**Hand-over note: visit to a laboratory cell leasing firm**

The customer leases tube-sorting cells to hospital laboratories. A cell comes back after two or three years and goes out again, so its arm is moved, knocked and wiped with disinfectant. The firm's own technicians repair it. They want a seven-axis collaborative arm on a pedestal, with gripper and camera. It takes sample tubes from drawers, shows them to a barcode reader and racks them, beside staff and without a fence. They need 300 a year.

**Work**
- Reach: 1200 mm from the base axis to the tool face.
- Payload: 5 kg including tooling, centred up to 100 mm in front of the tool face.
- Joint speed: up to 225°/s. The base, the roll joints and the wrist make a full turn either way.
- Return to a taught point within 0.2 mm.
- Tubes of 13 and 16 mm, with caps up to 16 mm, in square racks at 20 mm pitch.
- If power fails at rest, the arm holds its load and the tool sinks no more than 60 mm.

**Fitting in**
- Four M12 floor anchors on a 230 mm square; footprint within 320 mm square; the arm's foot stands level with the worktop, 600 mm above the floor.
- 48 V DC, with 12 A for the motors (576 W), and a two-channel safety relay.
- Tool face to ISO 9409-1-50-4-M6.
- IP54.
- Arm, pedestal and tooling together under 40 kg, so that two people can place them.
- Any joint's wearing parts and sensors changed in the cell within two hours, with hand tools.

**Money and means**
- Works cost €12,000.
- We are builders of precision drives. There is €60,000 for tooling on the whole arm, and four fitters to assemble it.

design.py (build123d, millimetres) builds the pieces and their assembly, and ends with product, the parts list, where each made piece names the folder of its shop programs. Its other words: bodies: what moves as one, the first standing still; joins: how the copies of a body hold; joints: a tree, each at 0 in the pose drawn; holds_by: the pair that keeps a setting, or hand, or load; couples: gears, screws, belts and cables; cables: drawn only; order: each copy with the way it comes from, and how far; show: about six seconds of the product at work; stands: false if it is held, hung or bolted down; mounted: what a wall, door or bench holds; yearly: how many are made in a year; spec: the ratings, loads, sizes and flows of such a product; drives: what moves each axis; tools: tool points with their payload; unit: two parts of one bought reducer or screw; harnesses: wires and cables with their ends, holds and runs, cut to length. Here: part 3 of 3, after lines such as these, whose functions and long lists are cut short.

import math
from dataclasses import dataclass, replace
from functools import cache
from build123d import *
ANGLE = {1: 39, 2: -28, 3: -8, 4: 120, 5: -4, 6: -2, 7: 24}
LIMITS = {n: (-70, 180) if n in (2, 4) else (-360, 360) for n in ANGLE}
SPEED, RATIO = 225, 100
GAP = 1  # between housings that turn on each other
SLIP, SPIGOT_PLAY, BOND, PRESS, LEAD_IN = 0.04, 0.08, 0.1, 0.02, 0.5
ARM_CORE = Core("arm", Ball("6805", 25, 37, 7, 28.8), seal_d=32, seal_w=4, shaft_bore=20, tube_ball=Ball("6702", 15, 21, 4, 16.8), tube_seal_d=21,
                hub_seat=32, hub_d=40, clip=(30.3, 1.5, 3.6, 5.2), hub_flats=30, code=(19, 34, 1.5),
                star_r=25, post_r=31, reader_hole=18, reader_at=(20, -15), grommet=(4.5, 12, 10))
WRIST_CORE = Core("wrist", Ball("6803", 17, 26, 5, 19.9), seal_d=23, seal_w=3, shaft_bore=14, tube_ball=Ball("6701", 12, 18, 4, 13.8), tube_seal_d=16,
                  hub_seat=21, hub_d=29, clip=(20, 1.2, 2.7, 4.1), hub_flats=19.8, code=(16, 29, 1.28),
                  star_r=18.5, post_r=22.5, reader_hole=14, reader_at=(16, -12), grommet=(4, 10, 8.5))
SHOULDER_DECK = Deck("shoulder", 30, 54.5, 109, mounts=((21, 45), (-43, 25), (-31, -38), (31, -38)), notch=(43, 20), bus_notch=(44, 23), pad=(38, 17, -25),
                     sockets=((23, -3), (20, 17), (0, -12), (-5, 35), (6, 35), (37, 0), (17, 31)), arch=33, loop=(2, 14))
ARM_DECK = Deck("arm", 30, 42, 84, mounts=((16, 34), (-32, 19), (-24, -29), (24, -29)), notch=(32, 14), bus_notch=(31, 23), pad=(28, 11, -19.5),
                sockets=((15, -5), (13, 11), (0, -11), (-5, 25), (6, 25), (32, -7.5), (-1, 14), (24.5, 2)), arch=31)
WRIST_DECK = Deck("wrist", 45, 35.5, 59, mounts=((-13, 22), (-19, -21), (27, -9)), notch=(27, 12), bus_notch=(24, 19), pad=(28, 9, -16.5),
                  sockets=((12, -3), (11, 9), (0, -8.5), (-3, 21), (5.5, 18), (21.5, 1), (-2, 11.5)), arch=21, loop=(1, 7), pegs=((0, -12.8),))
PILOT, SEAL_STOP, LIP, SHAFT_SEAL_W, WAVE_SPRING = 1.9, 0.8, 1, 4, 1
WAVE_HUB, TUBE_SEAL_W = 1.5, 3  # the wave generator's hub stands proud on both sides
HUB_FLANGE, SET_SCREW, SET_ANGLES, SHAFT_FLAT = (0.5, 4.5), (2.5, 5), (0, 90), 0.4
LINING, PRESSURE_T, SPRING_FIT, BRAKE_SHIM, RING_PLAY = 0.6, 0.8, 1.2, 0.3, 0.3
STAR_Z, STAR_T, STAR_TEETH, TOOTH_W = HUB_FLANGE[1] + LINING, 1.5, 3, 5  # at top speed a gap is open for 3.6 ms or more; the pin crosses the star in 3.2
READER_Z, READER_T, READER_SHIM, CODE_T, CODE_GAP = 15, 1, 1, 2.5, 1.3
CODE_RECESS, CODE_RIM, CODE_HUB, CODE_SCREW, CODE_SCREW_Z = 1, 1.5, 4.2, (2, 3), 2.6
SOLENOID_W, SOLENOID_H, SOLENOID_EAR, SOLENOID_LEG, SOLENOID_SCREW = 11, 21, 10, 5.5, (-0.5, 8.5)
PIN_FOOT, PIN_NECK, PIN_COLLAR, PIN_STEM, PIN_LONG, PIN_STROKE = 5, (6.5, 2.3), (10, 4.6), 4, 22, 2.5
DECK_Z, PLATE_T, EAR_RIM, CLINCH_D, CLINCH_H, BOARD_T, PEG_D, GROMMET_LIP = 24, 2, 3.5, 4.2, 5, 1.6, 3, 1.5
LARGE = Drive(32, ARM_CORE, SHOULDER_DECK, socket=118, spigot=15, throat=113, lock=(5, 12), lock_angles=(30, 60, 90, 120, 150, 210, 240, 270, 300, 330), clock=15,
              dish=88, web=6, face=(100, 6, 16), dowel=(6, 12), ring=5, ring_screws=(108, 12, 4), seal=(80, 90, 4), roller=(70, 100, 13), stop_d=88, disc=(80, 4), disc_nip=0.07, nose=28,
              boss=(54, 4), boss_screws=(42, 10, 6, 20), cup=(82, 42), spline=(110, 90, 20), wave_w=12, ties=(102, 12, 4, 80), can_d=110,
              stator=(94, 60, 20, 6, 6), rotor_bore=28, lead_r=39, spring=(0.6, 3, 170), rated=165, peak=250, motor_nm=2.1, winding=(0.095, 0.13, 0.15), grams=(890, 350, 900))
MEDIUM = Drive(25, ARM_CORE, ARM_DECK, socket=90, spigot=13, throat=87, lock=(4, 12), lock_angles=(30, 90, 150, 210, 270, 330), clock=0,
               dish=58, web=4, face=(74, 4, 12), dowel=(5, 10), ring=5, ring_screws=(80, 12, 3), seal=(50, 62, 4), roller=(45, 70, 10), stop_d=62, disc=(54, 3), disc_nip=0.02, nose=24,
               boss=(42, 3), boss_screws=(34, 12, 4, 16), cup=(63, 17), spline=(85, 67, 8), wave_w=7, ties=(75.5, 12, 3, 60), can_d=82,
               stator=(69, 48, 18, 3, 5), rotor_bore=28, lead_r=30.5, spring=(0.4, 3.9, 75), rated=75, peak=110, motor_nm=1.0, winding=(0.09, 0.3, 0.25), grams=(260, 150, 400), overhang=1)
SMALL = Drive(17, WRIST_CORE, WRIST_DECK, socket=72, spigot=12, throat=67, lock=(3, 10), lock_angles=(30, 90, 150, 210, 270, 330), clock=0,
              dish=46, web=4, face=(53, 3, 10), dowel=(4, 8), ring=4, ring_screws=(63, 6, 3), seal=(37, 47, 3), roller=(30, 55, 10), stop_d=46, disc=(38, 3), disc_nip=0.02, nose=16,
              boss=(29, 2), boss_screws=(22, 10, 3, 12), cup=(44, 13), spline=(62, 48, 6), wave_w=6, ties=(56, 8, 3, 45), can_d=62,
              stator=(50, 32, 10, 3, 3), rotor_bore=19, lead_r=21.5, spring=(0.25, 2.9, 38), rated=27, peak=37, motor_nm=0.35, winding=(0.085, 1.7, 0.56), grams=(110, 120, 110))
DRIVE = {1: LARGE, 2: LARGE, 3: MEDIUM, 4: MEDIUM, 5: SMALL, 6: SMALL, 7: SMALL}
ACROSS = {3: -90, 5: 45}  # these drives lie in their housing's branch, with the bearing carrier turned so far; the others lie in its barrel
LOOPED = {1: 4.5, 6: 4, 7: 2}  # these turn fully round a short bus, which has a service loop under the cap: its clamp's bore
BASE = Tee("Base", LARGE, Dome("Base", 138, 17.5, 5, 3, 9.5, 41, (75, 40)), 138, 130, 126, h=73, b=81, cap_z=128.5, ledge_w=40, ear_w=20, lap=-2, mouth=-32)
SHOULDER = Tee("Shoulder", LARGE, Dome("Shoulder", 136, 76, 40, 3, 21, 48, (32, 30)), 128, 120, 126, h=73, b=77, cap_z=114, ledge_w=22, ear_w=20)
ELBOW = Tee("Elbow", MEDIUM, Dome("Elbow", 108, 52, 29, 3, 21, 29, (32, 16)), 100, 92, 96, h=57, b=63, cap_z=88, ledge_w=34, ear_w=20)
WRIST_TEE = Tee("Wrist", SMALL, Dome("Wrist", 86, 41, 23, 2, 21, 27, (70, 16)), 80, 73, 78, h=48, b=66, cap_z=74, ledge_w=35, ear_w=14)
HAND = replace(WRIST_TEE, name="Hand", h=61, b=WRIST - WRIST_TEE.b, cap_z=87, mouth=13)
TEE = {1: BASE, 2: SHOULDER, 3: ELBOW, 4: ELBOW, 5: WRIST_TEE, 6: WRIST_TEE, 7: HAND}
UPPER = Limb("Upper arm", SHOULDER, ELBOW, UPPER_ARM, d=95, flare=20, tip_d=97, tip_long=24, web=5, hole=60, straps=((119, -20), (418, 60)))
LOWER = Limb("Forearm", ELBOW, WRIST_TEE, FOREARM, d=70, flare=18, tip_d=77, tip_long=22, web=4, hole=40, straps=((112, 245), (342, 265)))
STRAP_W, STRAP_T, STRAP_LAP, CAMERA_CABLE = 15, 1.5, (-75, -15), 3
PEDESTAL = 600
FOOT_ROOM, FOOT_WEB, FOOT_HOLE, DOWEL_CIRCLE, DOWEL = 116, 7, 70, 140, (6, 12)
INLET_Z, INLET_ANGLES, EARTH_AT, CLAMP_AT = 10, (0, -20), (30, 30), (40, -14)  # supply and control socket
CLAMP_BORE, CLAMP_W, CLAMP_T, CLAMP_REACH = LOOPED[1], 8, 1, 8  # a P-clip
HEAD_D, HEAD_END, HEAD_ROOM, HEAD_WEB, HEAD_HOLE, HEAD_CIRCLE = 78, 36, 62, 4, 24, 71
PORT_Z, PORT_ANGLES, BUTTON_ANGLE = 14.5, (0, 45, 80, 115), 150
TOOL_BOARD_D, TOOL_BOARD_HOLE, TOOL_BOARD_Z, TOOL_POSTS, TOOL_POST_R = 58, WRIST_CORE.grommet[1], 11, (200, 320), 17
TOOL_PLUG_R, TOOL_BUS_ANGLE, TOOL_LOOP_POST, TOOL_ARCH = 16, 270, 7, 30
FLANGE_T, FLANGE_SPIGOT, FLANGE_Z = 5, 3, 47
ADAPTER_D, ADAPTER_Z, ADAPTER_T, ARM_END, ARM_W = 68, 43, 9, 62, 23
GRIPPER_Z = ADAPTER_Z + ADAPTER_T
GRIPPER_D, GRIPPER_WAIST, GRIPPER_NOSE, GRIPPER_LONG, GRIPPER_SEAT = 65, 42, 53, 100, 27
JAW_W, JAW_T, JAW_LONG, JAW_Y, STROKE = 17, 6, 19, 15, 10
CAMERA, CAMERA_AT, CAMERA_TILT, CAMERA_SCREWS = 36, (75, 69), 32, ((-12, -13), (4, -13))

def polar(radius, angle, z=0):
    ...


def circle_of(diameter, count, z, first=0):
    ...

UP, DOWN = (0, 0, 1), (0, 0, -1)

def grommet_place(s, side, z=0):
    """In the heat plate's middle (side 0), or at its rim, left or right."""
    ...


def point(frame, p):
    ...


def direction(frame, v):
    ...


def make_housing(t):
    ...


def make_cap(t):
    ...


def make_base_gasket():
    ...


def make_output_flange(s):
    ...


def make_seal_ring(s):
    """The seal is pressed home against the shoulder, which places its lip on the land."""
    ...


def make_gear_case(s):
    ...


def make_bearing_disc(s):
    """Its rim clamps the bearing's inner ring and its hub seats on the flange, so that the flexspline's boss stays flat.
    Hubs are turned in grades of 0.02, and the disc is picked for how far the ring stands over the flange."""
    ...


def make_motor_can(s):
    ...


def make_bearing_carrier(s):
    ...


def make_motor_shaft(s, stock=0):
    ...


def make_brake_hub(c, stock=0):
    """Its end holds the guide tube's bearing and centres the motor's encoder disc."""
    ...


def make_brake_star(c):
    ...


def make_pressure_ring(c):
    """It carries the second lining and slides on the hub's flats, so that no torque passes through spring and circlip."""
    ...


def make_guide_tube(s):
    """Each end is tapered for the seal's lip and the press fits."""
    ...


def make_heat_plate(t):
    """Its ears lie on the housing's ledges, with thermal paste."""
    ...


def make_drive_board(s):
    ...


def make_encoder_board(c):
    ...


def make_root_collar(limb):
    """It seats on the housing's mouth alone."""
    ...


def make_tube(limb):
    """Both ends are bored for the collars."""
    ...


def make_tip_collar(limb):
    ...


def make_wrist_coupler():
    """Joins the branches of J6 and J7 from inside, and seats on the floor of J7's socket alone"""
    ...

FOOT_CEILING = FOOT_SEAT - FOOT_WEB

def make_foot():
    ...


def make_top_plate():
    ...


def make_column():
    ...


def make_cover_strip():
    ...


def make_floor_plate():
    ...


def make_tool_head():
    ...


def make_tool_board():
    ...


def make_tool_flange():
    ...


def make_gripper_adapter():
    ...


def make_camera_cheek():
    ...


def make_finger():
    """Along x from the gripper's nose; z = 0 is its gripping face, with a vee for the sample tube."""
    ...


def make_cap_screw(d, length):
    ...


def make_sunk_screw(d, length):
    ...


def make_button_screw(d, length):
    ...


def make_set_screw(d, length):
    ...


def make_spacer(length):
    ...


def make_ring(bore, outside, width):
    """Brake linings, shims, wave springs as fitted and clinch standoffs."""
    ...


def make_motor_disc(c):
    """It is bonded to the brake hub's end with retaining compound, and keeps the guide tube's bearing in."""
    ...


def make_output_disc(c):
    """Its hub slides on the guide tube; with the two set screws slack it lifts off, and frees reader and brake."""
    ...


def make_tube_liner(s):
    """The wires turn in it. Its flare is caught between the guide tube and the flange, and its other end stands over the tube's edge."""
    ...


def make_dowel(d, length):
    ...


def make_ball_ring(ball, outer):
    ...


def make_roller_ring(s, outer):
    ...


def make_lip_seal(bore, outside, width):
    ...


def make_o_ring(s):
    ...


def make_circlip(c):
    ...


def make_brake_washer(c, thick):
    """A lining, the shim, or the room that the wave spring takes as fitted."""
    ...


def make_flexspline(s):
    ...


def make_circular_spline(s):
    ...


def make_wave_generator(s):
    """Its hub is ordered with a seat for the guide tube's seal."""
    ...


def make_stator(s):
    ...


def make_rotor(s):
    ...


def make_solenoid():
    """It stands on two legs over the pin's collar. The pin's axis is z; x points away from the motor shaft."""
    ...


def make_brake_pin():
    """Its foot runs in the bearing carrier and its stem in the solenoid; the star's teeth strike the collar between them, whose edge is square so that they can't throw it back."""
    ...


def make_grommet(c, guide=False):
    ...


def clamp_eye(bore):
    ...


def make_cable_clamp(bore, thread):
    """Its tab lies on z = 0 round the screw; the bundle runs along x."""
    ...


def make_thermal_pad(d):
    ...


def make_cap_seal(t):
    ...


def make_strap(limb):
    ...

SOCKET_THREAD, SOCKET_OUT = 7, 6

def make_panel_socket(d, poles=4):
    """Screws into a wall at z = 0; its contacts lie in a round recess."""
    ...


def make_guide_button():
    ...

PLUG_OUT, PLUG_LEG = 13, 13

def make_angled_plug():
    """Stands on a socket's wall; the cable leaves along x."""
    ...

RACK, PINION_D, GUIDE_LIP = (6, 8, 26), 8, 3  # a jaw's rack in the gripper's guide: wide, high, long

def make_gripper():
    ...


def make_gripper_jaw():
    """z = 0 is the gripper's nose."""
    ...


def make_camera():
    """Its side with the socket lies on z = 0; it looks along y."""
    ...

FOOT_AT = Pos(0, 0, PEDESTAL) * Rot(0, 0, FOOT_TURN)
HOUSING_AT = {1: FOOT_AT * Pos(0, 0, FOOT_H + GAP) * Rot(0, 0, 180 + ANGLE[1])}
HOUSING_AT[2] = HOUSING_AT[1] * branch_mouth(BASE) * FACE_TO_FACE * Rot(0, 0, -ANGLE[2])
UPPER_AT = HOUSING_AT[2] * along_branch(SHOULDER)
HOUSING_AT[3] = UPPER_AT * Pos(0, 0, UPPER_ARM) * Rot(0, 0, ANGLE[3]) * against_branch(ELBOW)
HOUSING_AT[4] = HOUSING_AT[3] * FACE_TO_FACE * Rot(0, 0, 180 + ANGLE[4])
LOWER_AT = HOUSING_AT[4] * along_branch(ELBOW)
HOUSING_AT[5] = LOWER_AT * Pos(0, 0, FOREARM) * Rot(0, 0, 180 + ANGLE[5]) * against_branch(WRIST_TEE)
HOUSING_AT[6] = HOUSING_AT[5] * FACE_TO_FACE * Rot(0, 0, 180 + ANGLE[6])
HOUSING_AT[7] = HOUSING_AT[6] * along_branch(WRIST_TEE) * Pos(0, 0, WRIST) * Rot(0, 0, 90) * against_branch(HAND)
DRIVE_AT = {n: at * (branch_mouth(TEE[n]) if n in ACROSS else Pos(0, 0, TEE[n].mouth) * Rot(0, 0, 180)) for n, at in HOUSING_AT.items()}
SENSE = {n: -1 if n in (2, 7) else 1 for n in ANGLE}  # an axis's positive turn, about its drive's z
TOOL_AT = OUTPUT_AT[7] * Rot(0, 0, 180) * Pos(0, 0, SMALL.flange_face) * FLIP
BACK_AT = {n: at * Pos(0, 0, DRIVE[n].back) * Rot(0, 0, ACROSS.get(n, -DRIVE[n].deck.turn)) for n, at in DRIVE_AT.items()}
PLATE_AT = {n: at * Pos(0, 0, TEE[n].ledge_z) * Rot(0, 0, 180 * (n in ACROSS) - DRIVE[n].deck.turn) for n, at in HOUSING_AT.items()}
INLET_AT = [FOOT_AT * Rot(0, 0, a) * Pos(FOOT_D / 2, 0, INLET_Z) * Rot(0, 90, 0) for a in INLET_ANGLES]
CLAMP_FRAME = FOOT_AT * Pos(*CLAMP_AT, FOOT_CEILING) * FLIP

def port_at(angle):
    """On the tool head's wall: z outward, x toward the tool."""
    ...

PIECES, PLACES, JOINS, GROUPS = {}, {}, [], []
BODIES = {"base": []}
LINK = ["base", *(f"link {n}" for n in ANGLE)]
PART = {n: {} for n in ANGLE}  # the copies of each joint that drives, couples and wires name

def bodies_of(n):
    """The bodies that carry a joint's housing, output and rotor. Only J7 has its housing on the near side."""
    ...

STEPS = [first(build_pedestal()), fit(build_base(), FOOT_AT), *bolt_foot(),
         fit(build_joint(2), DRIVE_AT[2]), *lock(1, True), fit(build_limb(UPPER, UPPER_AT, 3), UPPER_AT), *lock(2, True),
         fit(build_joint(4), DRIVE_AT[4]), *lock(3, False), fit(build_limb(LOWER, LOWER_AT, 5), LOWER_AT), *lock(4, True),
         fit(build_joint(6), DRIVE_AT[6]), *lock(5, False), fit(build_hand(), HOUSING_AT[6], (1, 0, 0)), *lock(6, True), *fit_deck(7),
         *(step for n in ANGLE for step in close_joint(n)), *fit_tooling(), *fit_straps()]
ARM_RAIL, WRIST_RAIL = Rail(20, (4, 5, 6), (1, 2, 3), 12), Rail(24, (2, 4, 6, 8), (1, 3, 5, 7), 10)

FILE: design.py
LOGIC_AMPS = 0.4  # what the drive boards' logic and brakes add on GND
CONTROL_NETS = {"AUX": ("orange", 0.6), "RETURN": ("grey", 0.9), "SAFE_B": ("violet", 0.01), "CANH": ("yellow", 0.05), "CANL": ("green", 0.05), "SAFE_A": ("blue", 0.5)}
TOOL_NETS = ("AUX", "GND", "CANH", "CANL")
INLET_PINS = {"power": {"+48V": 1, "GND": 3, "SAFE_B": 4}, "control": {"AUX": 1, "CANH": 2, "SAFE_A": 3, "CANL": 4, "RETURN": 5}}
CAN_PAIR = " twisted pair"  # CANH with CANL, bought twisted at 15 a turn for about 110 ohms; it has no jacket, which would stiffen it, and is opened for 12 at a plug

ENCODER_NETS = (("+5V", "red"), ("GND", "black"), ("CLOCK_MOTOR", "yellow"), ("DATA_MOTOR", "green"), ("CLOCK_OUTPUT", "blue"), ("DATA_OUTPUT", "white"))
PORT_NETS = (("+24V", "RS485A", "GND", "RS485B"), ("+24V", "IN1", "GND", "OUT1"), ("+24V", "IN2", "GND", "OUT2"), ("TXP", "RXP", "TXN", "RXN"), ("BUTTON", "GND"))
PORT_WAYS = (4, 4, 4, 5, 2)
M8_COLOURS = ("brown", "white", "blue", "black")  # IEC 61076-2-104
MOTOR_WIRE = {LARGE: 12, MEDIUM: 16, SMALL: 22}  # in PTFE, for 22, 11 and 4.1 A

# free lengths: between the holds; then power and control tail at the start, and at the end
BUS_CUT = {1: (300, 90, 85, 85, 90), 2: (200, 65, 45, 65, 65), 3: (655, 65, 45, 55, 55), 4: (240, 60, 45, 55, 60),
           5: (505, 65, 55, 37, 45), 6: (240, 45, 38, 40, 55), 7: (175, 37, 45, 50, 45), 8: (230, 55, 38)}
# motor, encoders, brake
LEAD_CUT = {1: (56, 70, 55), 2: (56, 70, 55), 3: (140, 125, 150), 4: (90, 60, 45), 5: (105, 65, 60), 6: (50, 55, 45), 7: (50, 55, 45)}
EARTH_CUT, PORT_CUT, GRIPPER_CUT = 55, 25, 75


def way(frame, *points):
    return [point(frame, p) for p in points]


def plug_on(n, ref, **more):
    return {"board": PART[n]["board"], "ref": ref, **more}


def leads(copy, frame, at, out, pitch):
    return {"on": copy, "by": "lead", "at": point(frame, at), "out": direction(frame, out), "row": direction(frame, (1, 0, 0)), "pitch": pitch}


def harness(name, after, start, end, length, route, wires):
    """Wires go from pin to like pin: (net, size and colour, amps)."""
    return {"name": name, "after": after, "ends": {"a": start, "b": end}, "runs": [["a", length, *route, "b"]],
            "wires": [[net, f"a.{k}", f"b.{k}", kind, amps] for k, (net, kind, amps) in enumerate(wires, 1)]}


def hold(copy, frame, at, along=UP):
    """Thin bundles are taped up to the bore; the tape isn't drawn"""
    return {"by": copy, "after": copy, "at": point(frame, at), "along": direction(frame, along)}


def service_loop(n, end, frame, top):
    """The bus rises on the joint's axis to `top` and winds outward to its clamp: the hold, the way there, and the first point beyond it in `frame`."""
    clamp, at = PART[n][end]
    x, y, z = point(frame.inverse() * at, clamp_eye(LOOPED[n]))
    r, angle = math.hypot(x, y), math.degrees(math.atan2(y, x))
    route = way(frame, (0, 0, top - 8), polar(4, angle - 75, top - 1), polar(0.6 * r, angle - 62, top), polar(0.95 * r, angle - 35, (top + z) / 2))
    return {**hold(clamp, frame, (x, y, z), polar(1, angle + 90)), "after": PART[n]["grommets"][0]}, route, Vector(polar(r, angle + 30, z + 1))


def at_board(n, rim, **more):
    """Where a bus ends at a drive board: the grommet or clamp that grips it, its service loop, and each tail's plug and its way there."""
    s, side = DRIVE[n], 1 if rim else -(n in ACROSS)
    start, high = Vector(grommet_place(s, side)), s.deck.arch
    grip, loop = hold(PART[n]["grommets"][side], PLATE_AT[n], start + (0, 0, PLATE_T / 2)), []
    if n in LOOPED and not rim:
        grip, loop, start = service_loop(n, "loop", PLATE_AT[n], high)

    def tail(k, top):
        foot, end = Vector(start.X, start.Y), Vector(s.deck.sockets[k - 1])
        points = (start if loop else foot + (0, 0, top - 8), *(foot + (end - foot) * part + (0, 0, top) for part in (0.3, 0.7)))
        return plug_on(n, f"J{k}", **{"after": PART[n]["board"], **more}), way(PLATE_AT[n], *points)

    power = {4: 8, 7: 1}.get(n, 2) if rim else 1
    return grip, loop, {"power": tail(power, high), "control": tail(7 if rim else 6, min(high, 22))}


def threaded(n, rim, after):
    """An end that goes through with bare crimp contacts, taped to a draw cord, and gets its housings afterwards."""
    return at_board(n, rim, after=after, fitted_in_place=True)


def at_foot():
    """Each socket is soldered on the bench, with shrink sleeve over every cup, and screwed in with its wires hanging free.
    The strands of a pole's three wires, 1.6 mm2, are twisted into one for its cup of 2.5."""
    eye = clamp_eye(CLAMP_BORE)
    supply, control = (leads(f"{name} socket-1", at, (0, 0, -SOCKET_THREAD), DOWN, 2.4) for name, at in zip(("Supply", "Control"), INLET_AT))
    supply.update(pins=dict(zip("12345", way(INLET_AT[0], *circle_of(6, 5, -SOCKET_THREAD, 162)))), by="solder")
    control.update(pins=dict(zip("12345", way(INLET_AT[1], *circle_of(5, 4, -SOCKET_THREAD, 45), (0, 0, -SOCKET_THREAD)))), by="solder")
    return hold("Cable clamp-1", CLAMP_FRAME, eye, (1, 0, 0)), [], {
        kind: (end, way(FOOT_AT, polar(FOOT_ROOM / 2 + 2, a, INLET_Z)) + way(CLAMP_FRAME, (CLAMP_W, *eye[1:]))) for kind, end, a in zip(INLET_PINS, (supply, control), INLET_ANGLES)}


def at_tool():
    grip, loop, start = service_loop(7, "tool loop", TOOL_AT, TOOL_ARCH)
    route = way(TOOL_AT, start, polar(TOOL_PLUG_R + 3, TOOL_BUS_ANGLE - 15, TOOL_ARCH - 2))
    return grip, loop, {"control": ({"board": "Tool board-1", "ref": "J1", "fitted_in_place": True}, route)}


def through_tube(n):
    return way(DRIVE_AT[n], (0, 0, -GAP - 2), (0, 0, DRIVE[n].tube_end - 2))


def under_rim(n, side, *depths):
    return way(PLATE_AT[n], *(grommet_place(DRIVE[n], side, -depth) for depth in depths))


def into_branch(n):
    outside, top = DRIVE[n].can_d / 2, TEE[n].mouth + DRIVE[n].back
    return under_rim(n, 1, 6) + way(HOUSING_AT[n], (outside + 1, 5, top + 8), (outside + 9, 2, top + 1))


def behind_drive(n):
    """From the tube's end of a drive that lies across, up to the heat plate."""
    return under_rim(n, 1, DECK_Z + 4, 6)


def down_barrel(n):
    """From the heat plate, past a drive that lies across, to the barrel's mouth."""
    x, y = DRIVE[n].deck.bus_notch[0] + (8 if n == 3 else 2), DRIVE[n].core.grommet[1]
    return under_rim(n, -1, 6) + way(HOUSING_AT[n], (-x, y, TEE[n].h + 14), (-x, y, TEE[n].h - 14), (8 - x, y, 20), (-12, 4, 11))


def bus(k, after, start, end, route):
    """Fine-stranded wires that lie loose in the guide tube's liner, so that each takes a joint's twist by itself. They are clamped with the joint in the middle
    of its range. A full turn is 1200 degrees a metre in J1, 1500 in J6 and 1550 in J7, or 2200, 3400 and 2600 if the stretch along the axis took it all;
    their wires bear 2550, 3440 and 3950."""
    (first_hold, first_loop, first_tails), (last_hold, last_loop, last_tails) = start, end
    lengths, ends = iter(BUS_CUT[k]), {}
    runs = [["h1", next(lengths), *first_loop[::-1], *route, *last_loop, "h2"]]
    for side, tails in ((1, first_tails), (2, last_tails)):
        for kind in last_tails:
            ends[f"{kind}{side}"], tail = tails[kind]
            runs.append([f"h{side}", next(lengths), *tail, f"{kind}{side}"])
    to_tool, rail = "power" not in last_tails, ARM_RAIL if k < 5 else WRIST_RAIL
    inlet = {net: (kind, pin) for kind, pins in INLET_PINS.items() for net, pin in pins.items() if k == 1}
    wires = []
    for pin, (net, (colour, amps)) in enumerate(CONTROL_NETS.items(), 1):
        far_net = "GND" if to_tool and net == "RETURN" else net
        if to_tool and far_net not in TOOL_NETS:
            continue
        (kind, near), far = inlet.get(net, ("control", pin)), TOOL_NETS.index(far_net) + 1 if to_tool else pin
        wires.append([net if net == far_net else f"{net}>{far_net}", f"{kind}1.{near}", f"control2.{far}", f"AWG26 {colour} flex PTFE{CAN_PAIR if 'CAN' in net else ''}", amps])
    for net, pins, colour, amps in () if to_tool else (("+48V", rail.plus, "red", rail.fuse), ("GND", rail.minus, "black", rail.fuse + LOGIC_AMPS)):
        wires += [["+48V_F>+48V" if (k, net) == (5, "+48V") else net, "{}1.{}".format(*inlet.get(net, ("power", pin))), f"power2.{pin}",
                   f"AWG{rail.gauge} {colour} flex PTFE", round(amps / len(pins), 1)] for pin in pins]
    return {"name": f"Bus {k}", "after": after, "ends": ends, "holds": {"h1": first_hold, "h2": last_hold}, "runs": runs, "wires": wires}


LEAD_WAY = {  # round a drive that lies across, in its housing: motor, encoders, brake
    3: ([(-19, 0, 88), (-23, 10, 91), (-18, 24, 91), (0, 31, 92), (14, 32, 94)], [(-32, -20, 42), (-28, -27, 37), (-23, -34, 46), (-21, -34, 85)],
        [(-31, -3, 19), (-27, -16, 21), (-22, -32, 36), (-20, -37, 57), (-18, -35, 85)]),
    5: ([(-1, 16, 32), (-5, 24, 35), (-4, 29, 50), (0, 28, 70), (15, 24, 78)], [(-15, -12, 75), (-19, -19, 82)], [(-15, -22, 70), (-18, -23, 80)])}


def joint_harnesses(n):
    s, c, d, p, plate, back = DRIVE[n], DRIVE[n].core, DRIVE[n].deck, PART[n], PLATE_AT[n], BACK_AT[n]
    edge, coil, lying = d.notch[0] + (6 if s is LARGE else 3.5), (0, -c.pin_r - SOLENOID_W / 2, SOLENOID_H - 5), s is not MEDIUM

    def loop(x, y, high):
        """Up through the notch, and down onto a standing plug."""
        rim = math.copysign(edge, y)
        return way(plate, (x / 2, rim, CLINCH_H), (x / 2, rim, high - 7), (x, (y + rim) / 2, high))

    if n in ACROSS:
        motor, reader, brake = (way(HOUSING_AT[n], *points) for points in LEAD_WAY[n])
    else:
        motor, reader, brake = way(back, (0, s.lead_r + 1, 1)), way(back, (c.reader_at[0] - 3, c.reader_at[1] - 13, READER_Z + 2)), []
    motor += way(plate, (0, -edge, 0), (0, 1 - edge, CLINCH_H + 2)) if lying else loop(*d.sockets[2], d.arch)
    motor_plug = plug_on(n, "J3", out=direction(plate, (0, -1, 0) if lying else UP), fitted_in_place=True)
    motor_cut, reader_cut, brake_cut = LEAD_CUT[n]
    return [harness(f"J{n} motor leads", p["board"], leads(p["stator"], back, (0, s.lead_r, s.winding_end - s.back), UP, 3.4 if s is LARGE else 2.6), motor_plug,
                    motor_cut, motor, [(net, f"AWG{MOTOR_WIRE[s]} {colour} PTFE", s.amps) for net, colour in zip("UVW", ("brown", "black", "grey"))]),
            harness(f"J{n} encoders", p["reader"], {"board": p["reader"], "ref": "J1"}, plug_on(n, "J4", after=p["board"]), reader_cut, reader + loop(*d.sockets[3], 18),
                    [(net, f"AWG30 {colour} silicone", 0.12) for net, colour in ENCODER_NETS]),
            harness(f"J{n} brake leads", p["board"], leads(p["solenoid"], back, coil, (0, -1, 0), 1.2), plug_on(n, "J5"), brake_cut, brake + loop(*d.sockets[4], 18),
                    [("+12V", "AWG28 red silicone", 0.2), ("BRAKE", "AWG28 blue silicone", 0.2)])]


def earth_harness():
    ring = {"on": "Button screw M4x6-1", "by": "ring M4", "at": point(FOOT_AT, (*EARTH_AT, FOOT_CEILING)), "out": direction(FOOT_AT, (0, -1, 0)), "row": DOWN}
    cup = {**leads("Supply socket-1", INLET_AT[0], (0, 3, -SOCKET_THREAD), DOWN, 2.4), "by": "solder"}
    return harness("Earth", "Button screw M4x6-1", cup, ring, EARTH_CUT, way(FOOT_AT, (FOOT_ROOM / 2 - 14, 4, INLET_Z)), [("PE", "AWG16 green-yellow PTFE", 0)])


def tool_harnesses():
    sockets = ("IO socket-1", "IO socket-2", "IO socket-3", "Ethernet socket-1", "Guide button-1")
    ports = [harness(f"Tool port {k}", "Guide button-1", leads(copy, port_at(a) * Rot(0, 0, 90), (0, 0, -SOCKET_THREAD), DOWN, 1), {"board": "Tool board-1", "ref": f"J{k + 1}", "keyed": "each lies before its own socket"},
                     PORT_CUT, way(TOOL_AT, polar(TOOL_PLUG_R + 10, a, PORT_Z + 5), polar(TOOL_PLUG_R + 5, a, PORT_Z + 10)),
                     [(net, f"AWG28 {colour} silicone", 0.5) for net, colour in zip(nets, M8_COLOURS)])
             for k, (copy, a, nets) in enumerate(zip(sockets, (*PORT_ANGLES, BUTTON_ANGLE), PORT_NETS), 1)]
    plug = port_at(PORT_ANGLES[0])
    return ports + [{"name": "Gripper cable", "after": "Gripper plug-1",
                     "ends": {"a": {"on": "IO socket-1", "drawn": "Gripper plug-1", "by": "M8 4", "at": point(plug, (PLUG_LEG, 0, PLUG_OUT)), "out": direction(plug, UP), "exit": direction(plug, (1, 0, 0))},
                              "b": {"on": "Gripper-1", "by": "lead", "at": point(TOOL_AT, polar(GRIPPER_D / 2, -30, GRIPPER_Z + 5)), "out": direction(TOOL_AT, polar(1, -30))}},
                     "runs": [["a", GRIPPER_CUT, *way(TOOL_AT, (53, -8, 40), (55, -22, 42), (50, -29, 53)), "b"]],
                     "cables": [{"kind": "4x0.08 flex cable", "d": 2.5, "from": "a", "to": "b",
                                 "cores": [[net, str(k), str(k), colour, 0.5] for k, (net, colour) in enumerate(zip(PORT_NETS[0], M8_COLOURS), 1)]}]}]


# Bus 2, 4, 6 and 7 are laid round their bends while the first housing is open at both ends and has no heat plate, and hang out of its mouth.
# As the next joint is offered up, they are drawn through its straight guide tube or branch.
HARNESSES = [
    earth_harness(), *(h for n in ANGLE for h in joint_harnesses(n)), *tool_harnesses(),
    bus(1, "Cable clamp-1", at_foot(), threaded(1, False, "Cable clamp-1"), way(FOOT_AT, (18, -4, INLET_Z + 4)) + through_tube(1)),
    bus(2, "@J1 drive", at_board(1, True), threaded(2, False, "@J2"), into_branch(1) + through_tube(2)),
    bus(3, "@J3 drive", threaded(2, True, "@Upper arm"), at_board(3, True), into_branch(2) + way(UPPER_AT, (0, 0, 200)) + through_tube(3) + behind_drive(3)),
    bus(4, "@J3 drive", at_board(3, False), threaded(4, False, "@J4"), down_barrel(3) + through_tube(4)),
    bus(5, "@J5 drive", threaded(4, True, "@Forearm"), at_board(5, True), into_branch(4) + way(LOWER_AT, (-12, 0, 85), (0, 0, 200)) + through_tube(5) + behind_drive(5)),
    bus(6, "@J5 drive", at_board(5, False), threaded(6, False, "@J6"), down_barrel(5) + through_tube(6)),
    bus(7, "@J6 drive", at_board(6, True), threaded(7, True, PART[7]["board"]), into_branch(6) + into_branch(7)[::-1]),
    bus(8, PART[7]["board"], at_board(7, False, keyed="J6 and J7 are wired alike"), at_tool(), through_tube(7)[::-1])]


def camera_cable():
    """The camera's USB lead lies outside, under the straps, and goes on to the cell's computer.
    It has slack for the cell's moves only, and is unstrapped for whole turns. It is drawn, not cut to length"""
    def strapped(limb):
        r, ((low, start), (high, end)) = (limb.d + CAMERA_CABLE) / 2, limb.straps
        between = [polar(r + 1, end + (start - end) * k / 4, high + (low - high) * k / 4) for k in (1, 2, 3)]
        return [*(polar(r, end, high + z * STRAP_W) for z in (0.6, 0, -0.6)), *between, *(polar(r, start, low + z * STRAP_W) for z in (0.6, 0, -0.6))]

    socket = [(CAMERA_AT[0], -ARM_W / 2 - out, CAMERA_AT[1]) for out in (6, 9)]
    stretches = (
        (7, TOOL_AT, [*socket, (65, -30, 62), (58, -31, 45), (59, -21, 31), (68, -16, 26), (76, -22, 32), (70, -33, 39), (50, -36, 41), (25, -39, 43), (0, -42, 42), (-25, -34, 42)]),
        (6, TOOL_AT, [(-45, -20, 36), (-66, -6, 12), (-73, 6, -22), (-62, 22, -58), (-34, 42, -78), (5, 49, -84)]),
        (6, HOUSING_AT[6], [(130, -24, 84), (70, -32, 77), (25, -42, 52), (0, -43, 20)]),
        (5, HOUSING_AT[6], [(-22, -43, -15), (-52, -42, -39)]),
        (4, LOWER_AT, [polar(41.5, 264, 372), polar(39, 265, 360), *strapped(LOWER), polar(38.5, 245, 91), polar(44, 243, 80), polar(52, 241, 62)]),
        (4, HOUSING_AT[4], [(30, -50, 76), *(polar(53, -90 - 30 * k, 67 - 8 * k) for k in range(5))]),
        (2, UPPER_AT, [polar(64, 48, 458), polar(52, 58, 438), *strapped(UPPER), polar(59, -20, 90), polar(72, -20, 77)]),
        (1, HOUSING_AT[1], [(75, 25, 138), (58, 52, 122), polar(76, 80, 80), polar(78, 108, 25)]),  # behind the base
        (0, Pos(), [polar(89, 66, PEDESTAL + 25), polar(94, 74, PEDESTAL - 50), polar(95, 90, 300), polar(98, 98, 120), polar(135, 98, 30), polar(230, 98, CAMERA_CABLE / 2)]))
    bodies, points = zip(*((LINK[n], Vector(p)) for n, frame, stations in stretches for p in way(frame, *stations)))
    chords = [(b - a).normalized() for a, b in zip(points, points[1:])]
    headings = [(a + b).normalized() for a, b in zip(chords[:1] + chords, chords + chords[-1:])]
    return {"d": CAMERA_CABLE, "finish": "black rubber", "through": [[body, tuple(p), tuple(v)] for body, p, v in zip(bodies, points, headings)]}


def copies(name, piece):
    return [at * piece for at in PLACES[name]]


if __name__ == "__main__":
    assembly = Compound(children=[
        *copies("Top plate", make_top_plate()),  # Top plate
        *copies("Column", make_column()),  # Column
        *copies("Floor plate", make_floor_plate()),  # Floor plate
        *copies("Cover strip", make_cover_strip()),  # Cover strip
        *copies("Gear case 32", make_gear_case(LARGE)),  # Gear case 32
        *copies("Output flange 32", make_output_flange(LARGE)),  # Output flange 32
        *copies("Guide tube 32", make_guide_tube(LARGE)),  # Guide tube 32
        *copies("Seal ring 32", make_seal_ring(LARGE)),  # Seal ring 32
        *copies("Bearing disc 32", make_bearing_disc(LARGE)),  # Bearing disc 32
        *copies("Motor can 32", make_motor_can(LARGE)),  # Motor can 32
        *copies("Motor shaft 32", make_motor_shaft(LARGE)),  # Motor shaft 32
        *copies("Brake hub arm", make_brake_hub(ARM_CORE)),  # Brake hub arm
        *copies("Brake star arm", make_brake_star(ARM_CORE)),  # Brake star arm
        *copies("Pressure ring arm", make_pressure_ring(ARM_CORE)),  # Pressure ring arm
        *copies("Encoder board arm", make_encoder_board(ARM_CORE)),  # Encoder board arm
        *copies("Bearing carrier 32", make_bearing_carrier(LARGE)),  # Bearing carrier 32
        *copies("Base housing", make_housing(BASE)),  # Base housing
        *copies("Heat plate shoulder", make_heat_plate(SHOULDER)),  # Heat plate shoulder
        *copies("Drive board shoulder", make_drive_board(LARGE)),  # Drive board shoulder
        *copies("Foot", make_foot()),  # Foot
        *copies("Shoulder housing", make_housing(SHOULDER)),  # Shoulder housing
        *copies("Gear case 25", make_gear_case(MEDIUM)),  # Gear case 25
        *copies("Output flange 25", make_output_flange(MEDIUM)),  # Output flange 25
        *copies("Guide tube 25", make_guide_tube(MEDIUM)),  # Guide tube 25
        *copies("Seal ring 25", make_seal_ring(MEDIUM)),  # Seal ring 25
        *copies("Bearing disc 25", make_bearing_disc(MEDIUM)),  # Bearing disc 25
        *copies("Motor can 25", make_motor_can(MEDIUM)),  # Motor can 25
        *copies("Motor shaft 25", make_motor_shaft(MEDIUM)),  # Motor shaft 25
        *copies("Bearing carrier 25", make_bearing_carrier(MEDIUM)),  # Bearing carrier 25
        *copies("Elbow housing", make_housing(ELBOW)),  # Elbow housing
        *copies("Heat plate arm", make_heat_plate(ELBOW)),  # Heat plate arm
        *copies("Drive board arm", make_drive_board(MEDIUM)),  # Drive board arm
        *copies("Upper arm root collar", make_root_collar(UPPER)),  # Upper arm root collar
        *copies("Upper arm tube", make_tube(UPPER)),  # Upper arm tube
        *copies("Upper arm tip collar", make_tip_collar(UPPER)),  # Upper arm tip collar
        *copies("Gear case 17", make_gear_case(SMALL)),  # Gear case 17
        *copies("Output flange 17", make_output_flange(SMALL)),  # Output flange 17
        *copies("Guide tube 17", make_guide_tube(SMALL)),  # Guide tube 17
        *copies("Seal ring 17", make_seal_ring(SMALL)),  # Seal ring 17
        *copies("Bearing disc 17", make_bearing_disc(SMALL)),  # Bearing disc 17
        *copies("Motor can 17", make_motor_can(SMALL)),  # Motor can 17
        *copies("Motor shaft 17", make_motor_shaft(SMALL)),  # Motor shaft 17
        *copies("Brake hub wrist", make_brake_hub(WRIST_CORE)),  # Brake hub wrist
        *copies("Brake star wrist", make_brake_star(WRIST_CORE)),  # Brake star wrist
        *copies("Pressure ring wrist", make_pressure_ring(WRIST_CORE)),  # Pressure ring wrist
        *copies("Encoder board wrist", make_encoder_board(WRIST_CORE)),  # Encoder board wrist
        *copies("Bearing carrier 17", make_bearing_carrier(SMALL)),  # Bearing carrier 17
        *copies("Wrist housing", make_housing(WRIST_TEE)),  # Wrist housing
        *copies("Heat plate wrist", make_heat_plate(WRIST_TEE)),  # Heat plate wrist
        *copies("Drive board wrist", make_drive_board(SMALL)),  # Drive board wrist
        *copies("Forearm root collar", make_root_collar(LOWER)),  # Forearm root collar
        *copies("Forearm tube", make_tube(LOWER)),  # Forearm tube
        *copies("Forearm tip collar", make_tip_collar(LOWER)),  # Forearm tip collar
        *copies("Hand housing", make_housing(HAND)),  # Hand housing
        *copies("Tool head", make_tool_head()),  # Tool head
        *copies("Tool board", make_tool_board()),  # Tool board
        *copies("Wrist coupler", make_wrist_coupler()),  # Wrist coupler
        *copies("Base gasket", make_base_gasket()),  # Base gasket
        *copies("Base cap", make_cap(BASE)),  # Base cap
        *copies("Shoulder cap", make_cap(SHOULDER)),  # Shoulder cap
        *copies("Elbow cap", make_cap(ELBOW)),  # Elbow cap
        *copies("Wrist cap", make_cap(WRIST_TEE)),  # Wrist cap
        *copies("Finger", make_finger()),  # Finger
        *copies("Tool flange", make_tool_flange()),  # Tool flange
        *copies("Gripper adapter", make_gripper_adapter()),  # Gripper adapter
        *copies("Camera cheek", make_camera_cheek()),  # Camera cheek
        *copies("Dowel", make_dowel(*DOWEL)),  # Dowel
        *copies("Output bearing 32 outer", make_roller_ring(LARGE, True)),  # Output bearing 32 outer
        *copies("Output bearing 32 inner", make_roller_ring(LARGE, False)),  # Output bearing 32 inner
        *copies("Output seal 32", make_lip_seal(*LARGE.seal)),  # Output seal 32
        *copies("Tube liner 32", make_tube_liner(LARGE)),  # Tube liner 32
        *copies("Flexspline 32", make_flexspline(LARGE)),  # Flexspline 32
        *copies("O ring 32", make_o_ring(LARGE)),  # O ring 32
        *copies("Circular spline 32", make_circular_spline(LARGE)),  # Circular spline 32
        *copies("Shaft seal arm", make_lip_seal(ARM_CORE.journal, ARM_CORE.seal_d, ARM_CORE.seal_w)),  # Shaft seal arm
        *copies("Bearing 6805 outer", make_ball_ring(ARM_CORE.ball, True)),  # Bearing 6805 outer
        *copies("Bearing 6805 inner", make_ball_ring(ARM_CORE.ball, False)),  # Bearing 6805 inner
        *copies("Stator 32", make_stator(LARGE)),  # Stator 32
        *copies("Rotor 32", make_rotor(LARGE)),  # Rotor 32
        *copies("Wave generator 32", make_wave_generator(LARGE)),  # Wave generator 32
        *copies("Tube seal arm", make_lip_seal(ARM_CORE.tube_d, ARM_CORE.tube_seal_d, TUBE_SEAL_W)),  # Tube seal arm
        *copies("Brake lining arm", make_brake_washer(ARM_CORE, LINING)),  # Brake lining arm
        *copies("Brake shim arm", make_brake_washer(ARM_CORE, BRAKE_SHIM)),  # Brake shim arm
        *copies("Brake spring 32", make_brake_washer(LARGE.core, SPRING_FIT)),  # Brake spring 32
        *copies("Circlip arm", make_circlip(ARM_CORE)),  # Circlip arm
        *copies("Bearing 6702 outer", make_ball_ring(ARM_CORE.tube_ball, True)),  # Bearing 6702 outer
        *copies("Bearing 6702 inner", make_ball_ring(ARM_CORE.tube_ball, False)),  # Bearing 6702 inner
        *copies("Motor encoder ring arm", make_motor_disc(ARM_CORE)),  # Motor encoder ring arm
        *copies("Output encoder ring arm", make_output_disc(ARM_CORE)),  # Output encoder ring arm
        *copies("Brake solenoid", make_solenoid()),  # Brake solenoid
        *copies("Brake pin", make_brake_pin()),  # Brake pin
        *copies("Preload spring arm", make_ring(ARM_CORE.ball.d - 4, ARM_CORE.ball.d - 0.6, WAVE_SPRING)),  # Preload spring arm
        *copies("Clinch standoff", make_ring(3, CLINCH_D, CLINCH_H)),  # Clinch standoff
        *copies("Thermal pad shoulder", make_thermal_pad(SHOULDER_DECK)),  # Thermal pad shoulder
        *copies("Grommet arm", make_grommet(ARM_CORE)),  # Grommet arm
        *copies("Guide grommet arm", make_grommet(ARM_CORE, guide=True)),  # Guide grommet arm
        *copies("Supply socket", make_panel_socket(12, 5)),  # Supply socket
        *copies("Control socket", make_panel_socket(12, 5)),  # Control socket
        *copies("Cable clamp", make_cable_clamp(CLAMP_BORE, 4)),  # Cable clamp
        *copies("Loop clamp J1", make_cable_clamp(LOOPED[1], 3)),  # Loop clamp J1
        *copies("Loop clamp J6", make_cable_clamp(LOOPED[6], 3)),  # Loop clamp J6
        *copies("Loop clamp J7", make_cable_clamp(LOOPED[7], 3)),  # Loop clamp J7
        *copies("Output bearing 25 outer", make_roller_ring(MEDIUM, True)),  # Output bearing 25 outer
        *copies("Output bearing 25 inner", make_roller_ring(MEDIUM, False)),  # Output bearing 25 inner
        *copies("Output seal 25", make_lip_seal(*MEDIUM.seal)),  # Output seal 25
        *copies("Tube liner 25", make_tube_liner(MEDIUM)),  # Tube liner 25
        *copies("Flexspline 25", make_flexspline(MEDIUM)),  # Flexspline 25
        *copies("O ring 25", make_o_ring(MEDIUM)),  # O ring 25
        *copies("Dowel 5x10", make_dowel(*MEDIUM.dowel)),  # Dowel 5x10
        *copies("Circular spline 25", make_circular_spline(MEDIUM)),  # Circular spline 25
        *copies("Stator 25", make_stator(MEDIUM)),  # Stator 25
        *copies("Rotor 25", make_rotor(MEDIUM)),  # Rotor 25
        *copies("Wave generator 25", make_wave_generator(MEDIUM)),  # Wave generator 25
        *copies("Brake spring 25", make_brake_washer(MEDIUM.core, SPRING_FIT)),  # Brake spring 25
        *copies("Thermal pad", make_thermal_pad(ARM_DECK)),  # Thermal pad
        *copies("Output bearing 17 outer", make_roller_ring(SMALL, True)),  # Output bearing 17 outer
        *copies("Output bearing 17 inner", make_roller_ring(SMALL, False)),  # Output bearing 17 inner
        *copies("Output seal 17", make_lip_seal(*SMALL.seal)),  # Output seal 17
        *copies("Tube liner 17", make_tube_liner(SMALL)),  # Tube liner 17
        *copies("Flexspline 17", make_flexspline(SMALL)),  # Flexspline 17
        *copies("O ring 17", make_o_ring(SMALL)),  # O ring 17
        *copies("Dowel 4x8", make_dowel(*SMALL.dowel)),  # Dowel 4x8
        *copies("Circular spline 17", make_circular_spline(SMALL)),  # Circular spline 17
        *copies("Shaft seal wrist", make_lip_seal(WRIST_CORE.journal, WRIST_CORE.seal_d, WRIST_CORE.seal_w)),  # Shaft seal wrist
        *copies("Bearing 6803 outer", make_ball_ring(WRIST_CORE.ball, True)),  # Bearing 6803 outer
        *copies("Bearing 6803 inner", make_ball_ring(WRIST_CORE.ball, False)),  # Bearing 6803 inner
        *copies("Stator 17", make_stator(SMALL)),  # Stator 17
        *copies("Rotor 17", make_rotor(SMALL)),  # Rotor 17
        *copies("Wave generator 17", make_wave_generator(SMALL)),  # Wave generator 17
        *copies("Tube seal wrist", make_lip_seal(WRIST_CORE.tube_d, WRIST_CORE.tube_seal_d, TUBE_SEAL_W)),  # Tube seal wrist
        *copies("Brake lining wrist", make_brake_washer(WRIST_CORE, LINING)),  # Brake lining wrist
        *copies("Brake shim wrist", make_brake_washer(WRIST_CORE, BRAKE_SHIM)),  # Brake shim wrist
        *copies("Brake spring 17", make_brake_washer(SMALL.core, SPRING_FIT)),  # Brake spring 17
        *copies("Circlip wrist", make_circlip(WRIST_CORE)),  # Circlip wrist

        *copies("Bearing 6701 outer", make_ball_ring(WRIST_CORE.tube_ball, True)),  # Bearing 6701 outer
        *copies("Bearing 6701 inner", make_ball_ring(WRIST_CORE.tube_ball, False)),  # Bearing 6701 inner
        *copies("Motor encoder ring wrist", make_motor_disc(WRIST_CORE)),  # Motor encoder ring wrist
        *copies("Output encoder ring wrist", make_output_disc(WRIST_CORE)),  # Output encoder ring wrist
        *copies("Preload spring wrist", make_ring(WRIST_CORE.ball.d - 4, WRIST_CORE.ball.d - 0.6, WAVE_SPRING)),  # Preload spring wrist
        *copies("Thermal pad wrist", make_thermal_pad(WRIST_DECK)),  # Thermal pad wrist
        *copies("Grommet wrist", make_grommet(WRIST_CORE)),  # Grommet wrist
        *copies("Guide grommet wrist", make_grommet(WRIST_CORE, guide=True)),  # Guide grommet wrist
        *copies("IO socket", make_panel_socket(8)),  # IO socket
        *copies("Ethernet socket", make_panel_socket(8)),  # Ethernet socket
        *copies("Guide button", make_guide_button()),  # Guide button
        *copies("Shoulder cap seal", make_cap_seal(SHOULDER)),  # Shoulder cap seal
        *copies("Elbow cap seal", make_cap_seal(ELBOW)),  # Elbow cap seal
        *copies("Wrist cap seal", make_cap_seal(WRIST_TEE)),  # Wrist cap seal
        *copies("Gripper", make_gripper()),  # Gripper
        *copies("Gripper jaw", make_gripper_jaw()),  # Gripper jaw
        *copies("Gripper pinion", make_ring(0, PINION_D - SLIP, 2 * RACK[1])),  # Gripper pinion
        *copies("Gripper plug", make_angled_plug()),  # Gripper plug
        *copies("Camera", make_camera()),  # Camera
        *copies("Upper arm strap", make_strap(UPPER)),  # Upper arm strap
        *copies("Forearm strap", make_strap(LOWER)),  # Forearm strap
        *copies("Sunk screw M8x30", make_sunk_screw(8, 30)),  # Sunk screw M8x30
        *copies("Sunk screw M4x10", make_sunk_screw(4, 10)),  # Sunk screw M4x10
        *copies("Cap screw M6x20", make_cap_screw(6, 20)),  # Cap screw M6x20
        *copies("Set screw", make_set_screw(*SET_SCREW)),  # Set screw
        *copies("Encoder set screw", make_set_screw(*CODE_SCREW)),  # Encoder set screw
        *copies("Cap screw M4x80", make_cap_screw(4, 80)),  # Cap screw M4x80
        *copies("Cap screw M3x16", make_cap_screw(3, 16)),  # Cap screw M3x16
        *copies("Reader shim", make_ring(3.1, 6, READER_SHIM)),  # Reader shim
        *copies("Spacer M3x14", make_spacer(READER_Z - READER_SHIM)),  # Spacer M3x14
        *copies("Button screw M3x6", make_button_screw(3, 6)),  # Button screw M3x6
        *copies("Sunk screw M5x12", make_sunk_screw(5, 12)),  # Sunk screw M5x12
        *copies("Button screw M3x8", make_button_screw(3, 8)),  # Button screw M3x8
        *copies("Cap screw M6x16", make_cap_screw(6, 16)),  # Cap screw M6x16
        *copies("Button screw M4x8", make_button_screw(4, 8)),  # Button screw M4x8
        *copies("Button screw M4x6", make_button_screw(4, 6)),  # Button screw M4x6
        *copies("Foot bolt", make_cap_screw(8, 35)),  # Foot bolt
        *copies("Sunk screw M3x10", make_sunk_screw(3, 10)),  # Sunk screw M3x10
        *copies("Cap screw M4x16", make_cap_screw(4, 16)),  # Cap screw M4x16
        *copies("Cap screw M3x60", make_cap_screw(3, 60)),  # Cap screw M3x60
        *copies("Sunk screw M4x12", make_sunk_screw(4, 12)),  # Sunk screw M4x12
        *copies("Cap screw M4x12", make_cap_screw(4, 12)),  # Cap screw M4x12
        *copies("Sunk screw M3x8", make_sunk_screw(3, 8)),  # Sunk screw M3x8
        *copies("Cap screw M3x12", make_cap_screw(3, 12)),  # Cap screw M3x12
        *copies("Cap screw M3x45", make_cap_screw(3, 45)),  # Cap screw M3x45
        *copies("Cap screw M3x10", make_cap_screw(3, 10)),  # Cap screw M3x10
        *copies("Spacer M3x7", make_spacer(TOOL_BOARD_Z - HEAD_WEB)),  # Spacer M3x7
        *copies("Cap screw M3x40", make_cap_screw(3, 40)),  # Cap screw M3x40
        *copies("Cap screw M3x30", make_cap_screw(3, 30)),  # Cap screw M3x30
        *copies("Sunk screw M3x12", make_sunk_screw(3, 12)),  # Sunk screw M3x12
        *copies("Gripper screw", make_cap_screw(6, 40)),  # Gripper screw
        *copies("Cheek screw", make_button_screw(3, 8)),  # Cheek screw
    ])

product = {
    "name": "Seven-axis laboratory cobot arm, 1200 mm, 5 kg",
    "yearly": 300,
    "pieces": PIECES,
    "bodies": BODIES,
    "joins": JOINS,
    "joints": [
        *({"name": f"J{n}", "type": "hinge", "on": LINK[n - 1], "moves": LINK[n], "at": point(at, (0, 0, DRIVE[n].ring)), "axis": direction(at, (0, 0, SENSE[n])),
           "range": [limit - ANGLE[n] for limit in LIMITS[n]]} for n, at in DRIVE_AT.items()),
        *({"name": f"J{n} motor", "type": "hinge", "on": bodies_of(n)[0], "moves": f"rotor {n}", "at": point(at, (0, 0, DRIVE[n].front_ball)),
           "axis": direction(at, (0, 0, SENSE[n] if n == 7 else -SENSE[n]))} for n, at in DRIVE_AT.items()),
        # the coil holds the pin down, as drawn; without current the solenoid's own spring lifts its collar between the star's teeth
        *({"name": f"J{n} brake pin", "type": "slide", "on": bodies_of(n)[0], "moves": f"pin {n}", "at": point(at, (0, -DRIVE[n].core.pin_r, SOLENOID_EAR)),
           "axis": direction(at, UP), "range": [0, PIN_STROKE], "holds_by": [PART[n]["solenoid"], PART[n]["pin"]]} for n, at in BACK_AT.items()),
        # a caught star slips between its linings at about 1.35 times the joint's rated torque
        *({"name": f"J{n} brake slip", "type": "hinge", "on": f"rotor {n}", "moves": f"star {n}", "at": point(at, (0, 0, DRIVE[n].back + STAR_Z)),
           "axis": direction(at, UP), "holds_by": [PART[n]["lining"], PART[n]["star"]]} for n, at in DRIVE_AT.items()),
        *({"name": name, "type": "slide", "on": LINK[7], "moves": jaw, "at": point(TOOL_AT, (0, 0, GRIPPER_Z + GRIPPER_LONG)), "axis": direction(TOOL_AT, (0, side, 0)),
           "range": [-2, STROKE]} for name, jaw, side in (("finger 1", "jaw 1", -1), ("finger 2", "jaw 2", 1))),
        {"name": "grip", "type": "hinge", "on": LINK[7], "moves": "pinion", "at": point(TOOL_AT, (0, 0, GRIPPER_Z + GRIPPER_LONG - 2 * RACK[1])),
         "axis": direction(TOOL_AT, DOWN), "range": [math.degrees(2 * travel / PINION_D) for travel in (-2, STROKE)]}],
    "couples": [
        *({"follows": f"J{n} motor", "drive": f"J{n}", "ratio": -RATIO, "between": [p["wave"], p["flexspline"]], "unit": True} for n, p in PART.items()),
        *({"follows": f"finger {k}", "drive": "grip", "ratio": math.radians(PINION_D / 2), "between": [f"Gripper jaw-{k}", "Gripper pinion-1"], "unit": True} for k in (1, 2))],
    "drives": [
        *({"joint": f"J{n}", "by": [p["stator"], p["rotor"]], "rated": DRIVE[n].rated, "peak": DRIVE[n].peak, "speed": SPEED, "brake": True} for n, p in PART.items()),
        {"joint": "grip", "by": ["Gripper-1", "Gripper pinion-1"], "rated": 0.48, "peak": 0.7, "speed": 720, "brake": True}],
    "tools": [{"on": "Tool flange-1", "at": point(TOOL_AT, (0, 0, FLANGE_Z)), "payload_kg": 5}],
    "harnesses": HARNESSES,
    "cables": [camera_cable()],
    "order": GROUPS + STEPS,
    "show": [
        {"move": {"J1": -40, "J2": 43, "J4": -5, "J6": -38, "J7": 40, "grip": -25}, "seconds": 1.3},
        {"move": {"grip": 70}, "seconds": 0.4},
        {"move": {"J1": -60, "J2": 15, "J3": 35, "J4": -35, "J5": -45, "J6": -30}, "seconds": 1.2},
        {"move": {"J7": -70}, "seconds": 0.8},
        {"move": {"J1": 35, "J2": 53, "J3": 0, "J4": -20, "J5": 0, "J6": -33, "J7": -30}, "seconds": 1.4},
        {"move": {"grip": 0}, "seconds": 0.4},
        {"move": {"J1": 0, "J2": 0, "J4": 0, "J6": 0, "J7": 0}, "seconds": 1.1}],
    "stands": False,
    "mounted": ["Floor plate-1"],
    # The watts are what the motor rail's fuse passes of the cabinet's 600.
    "spec": {"grams": 34000, "volts": 48, "watts": 576, "ip": 54, "mates": [["Tool flange-1", "PCD 50"]]},
}
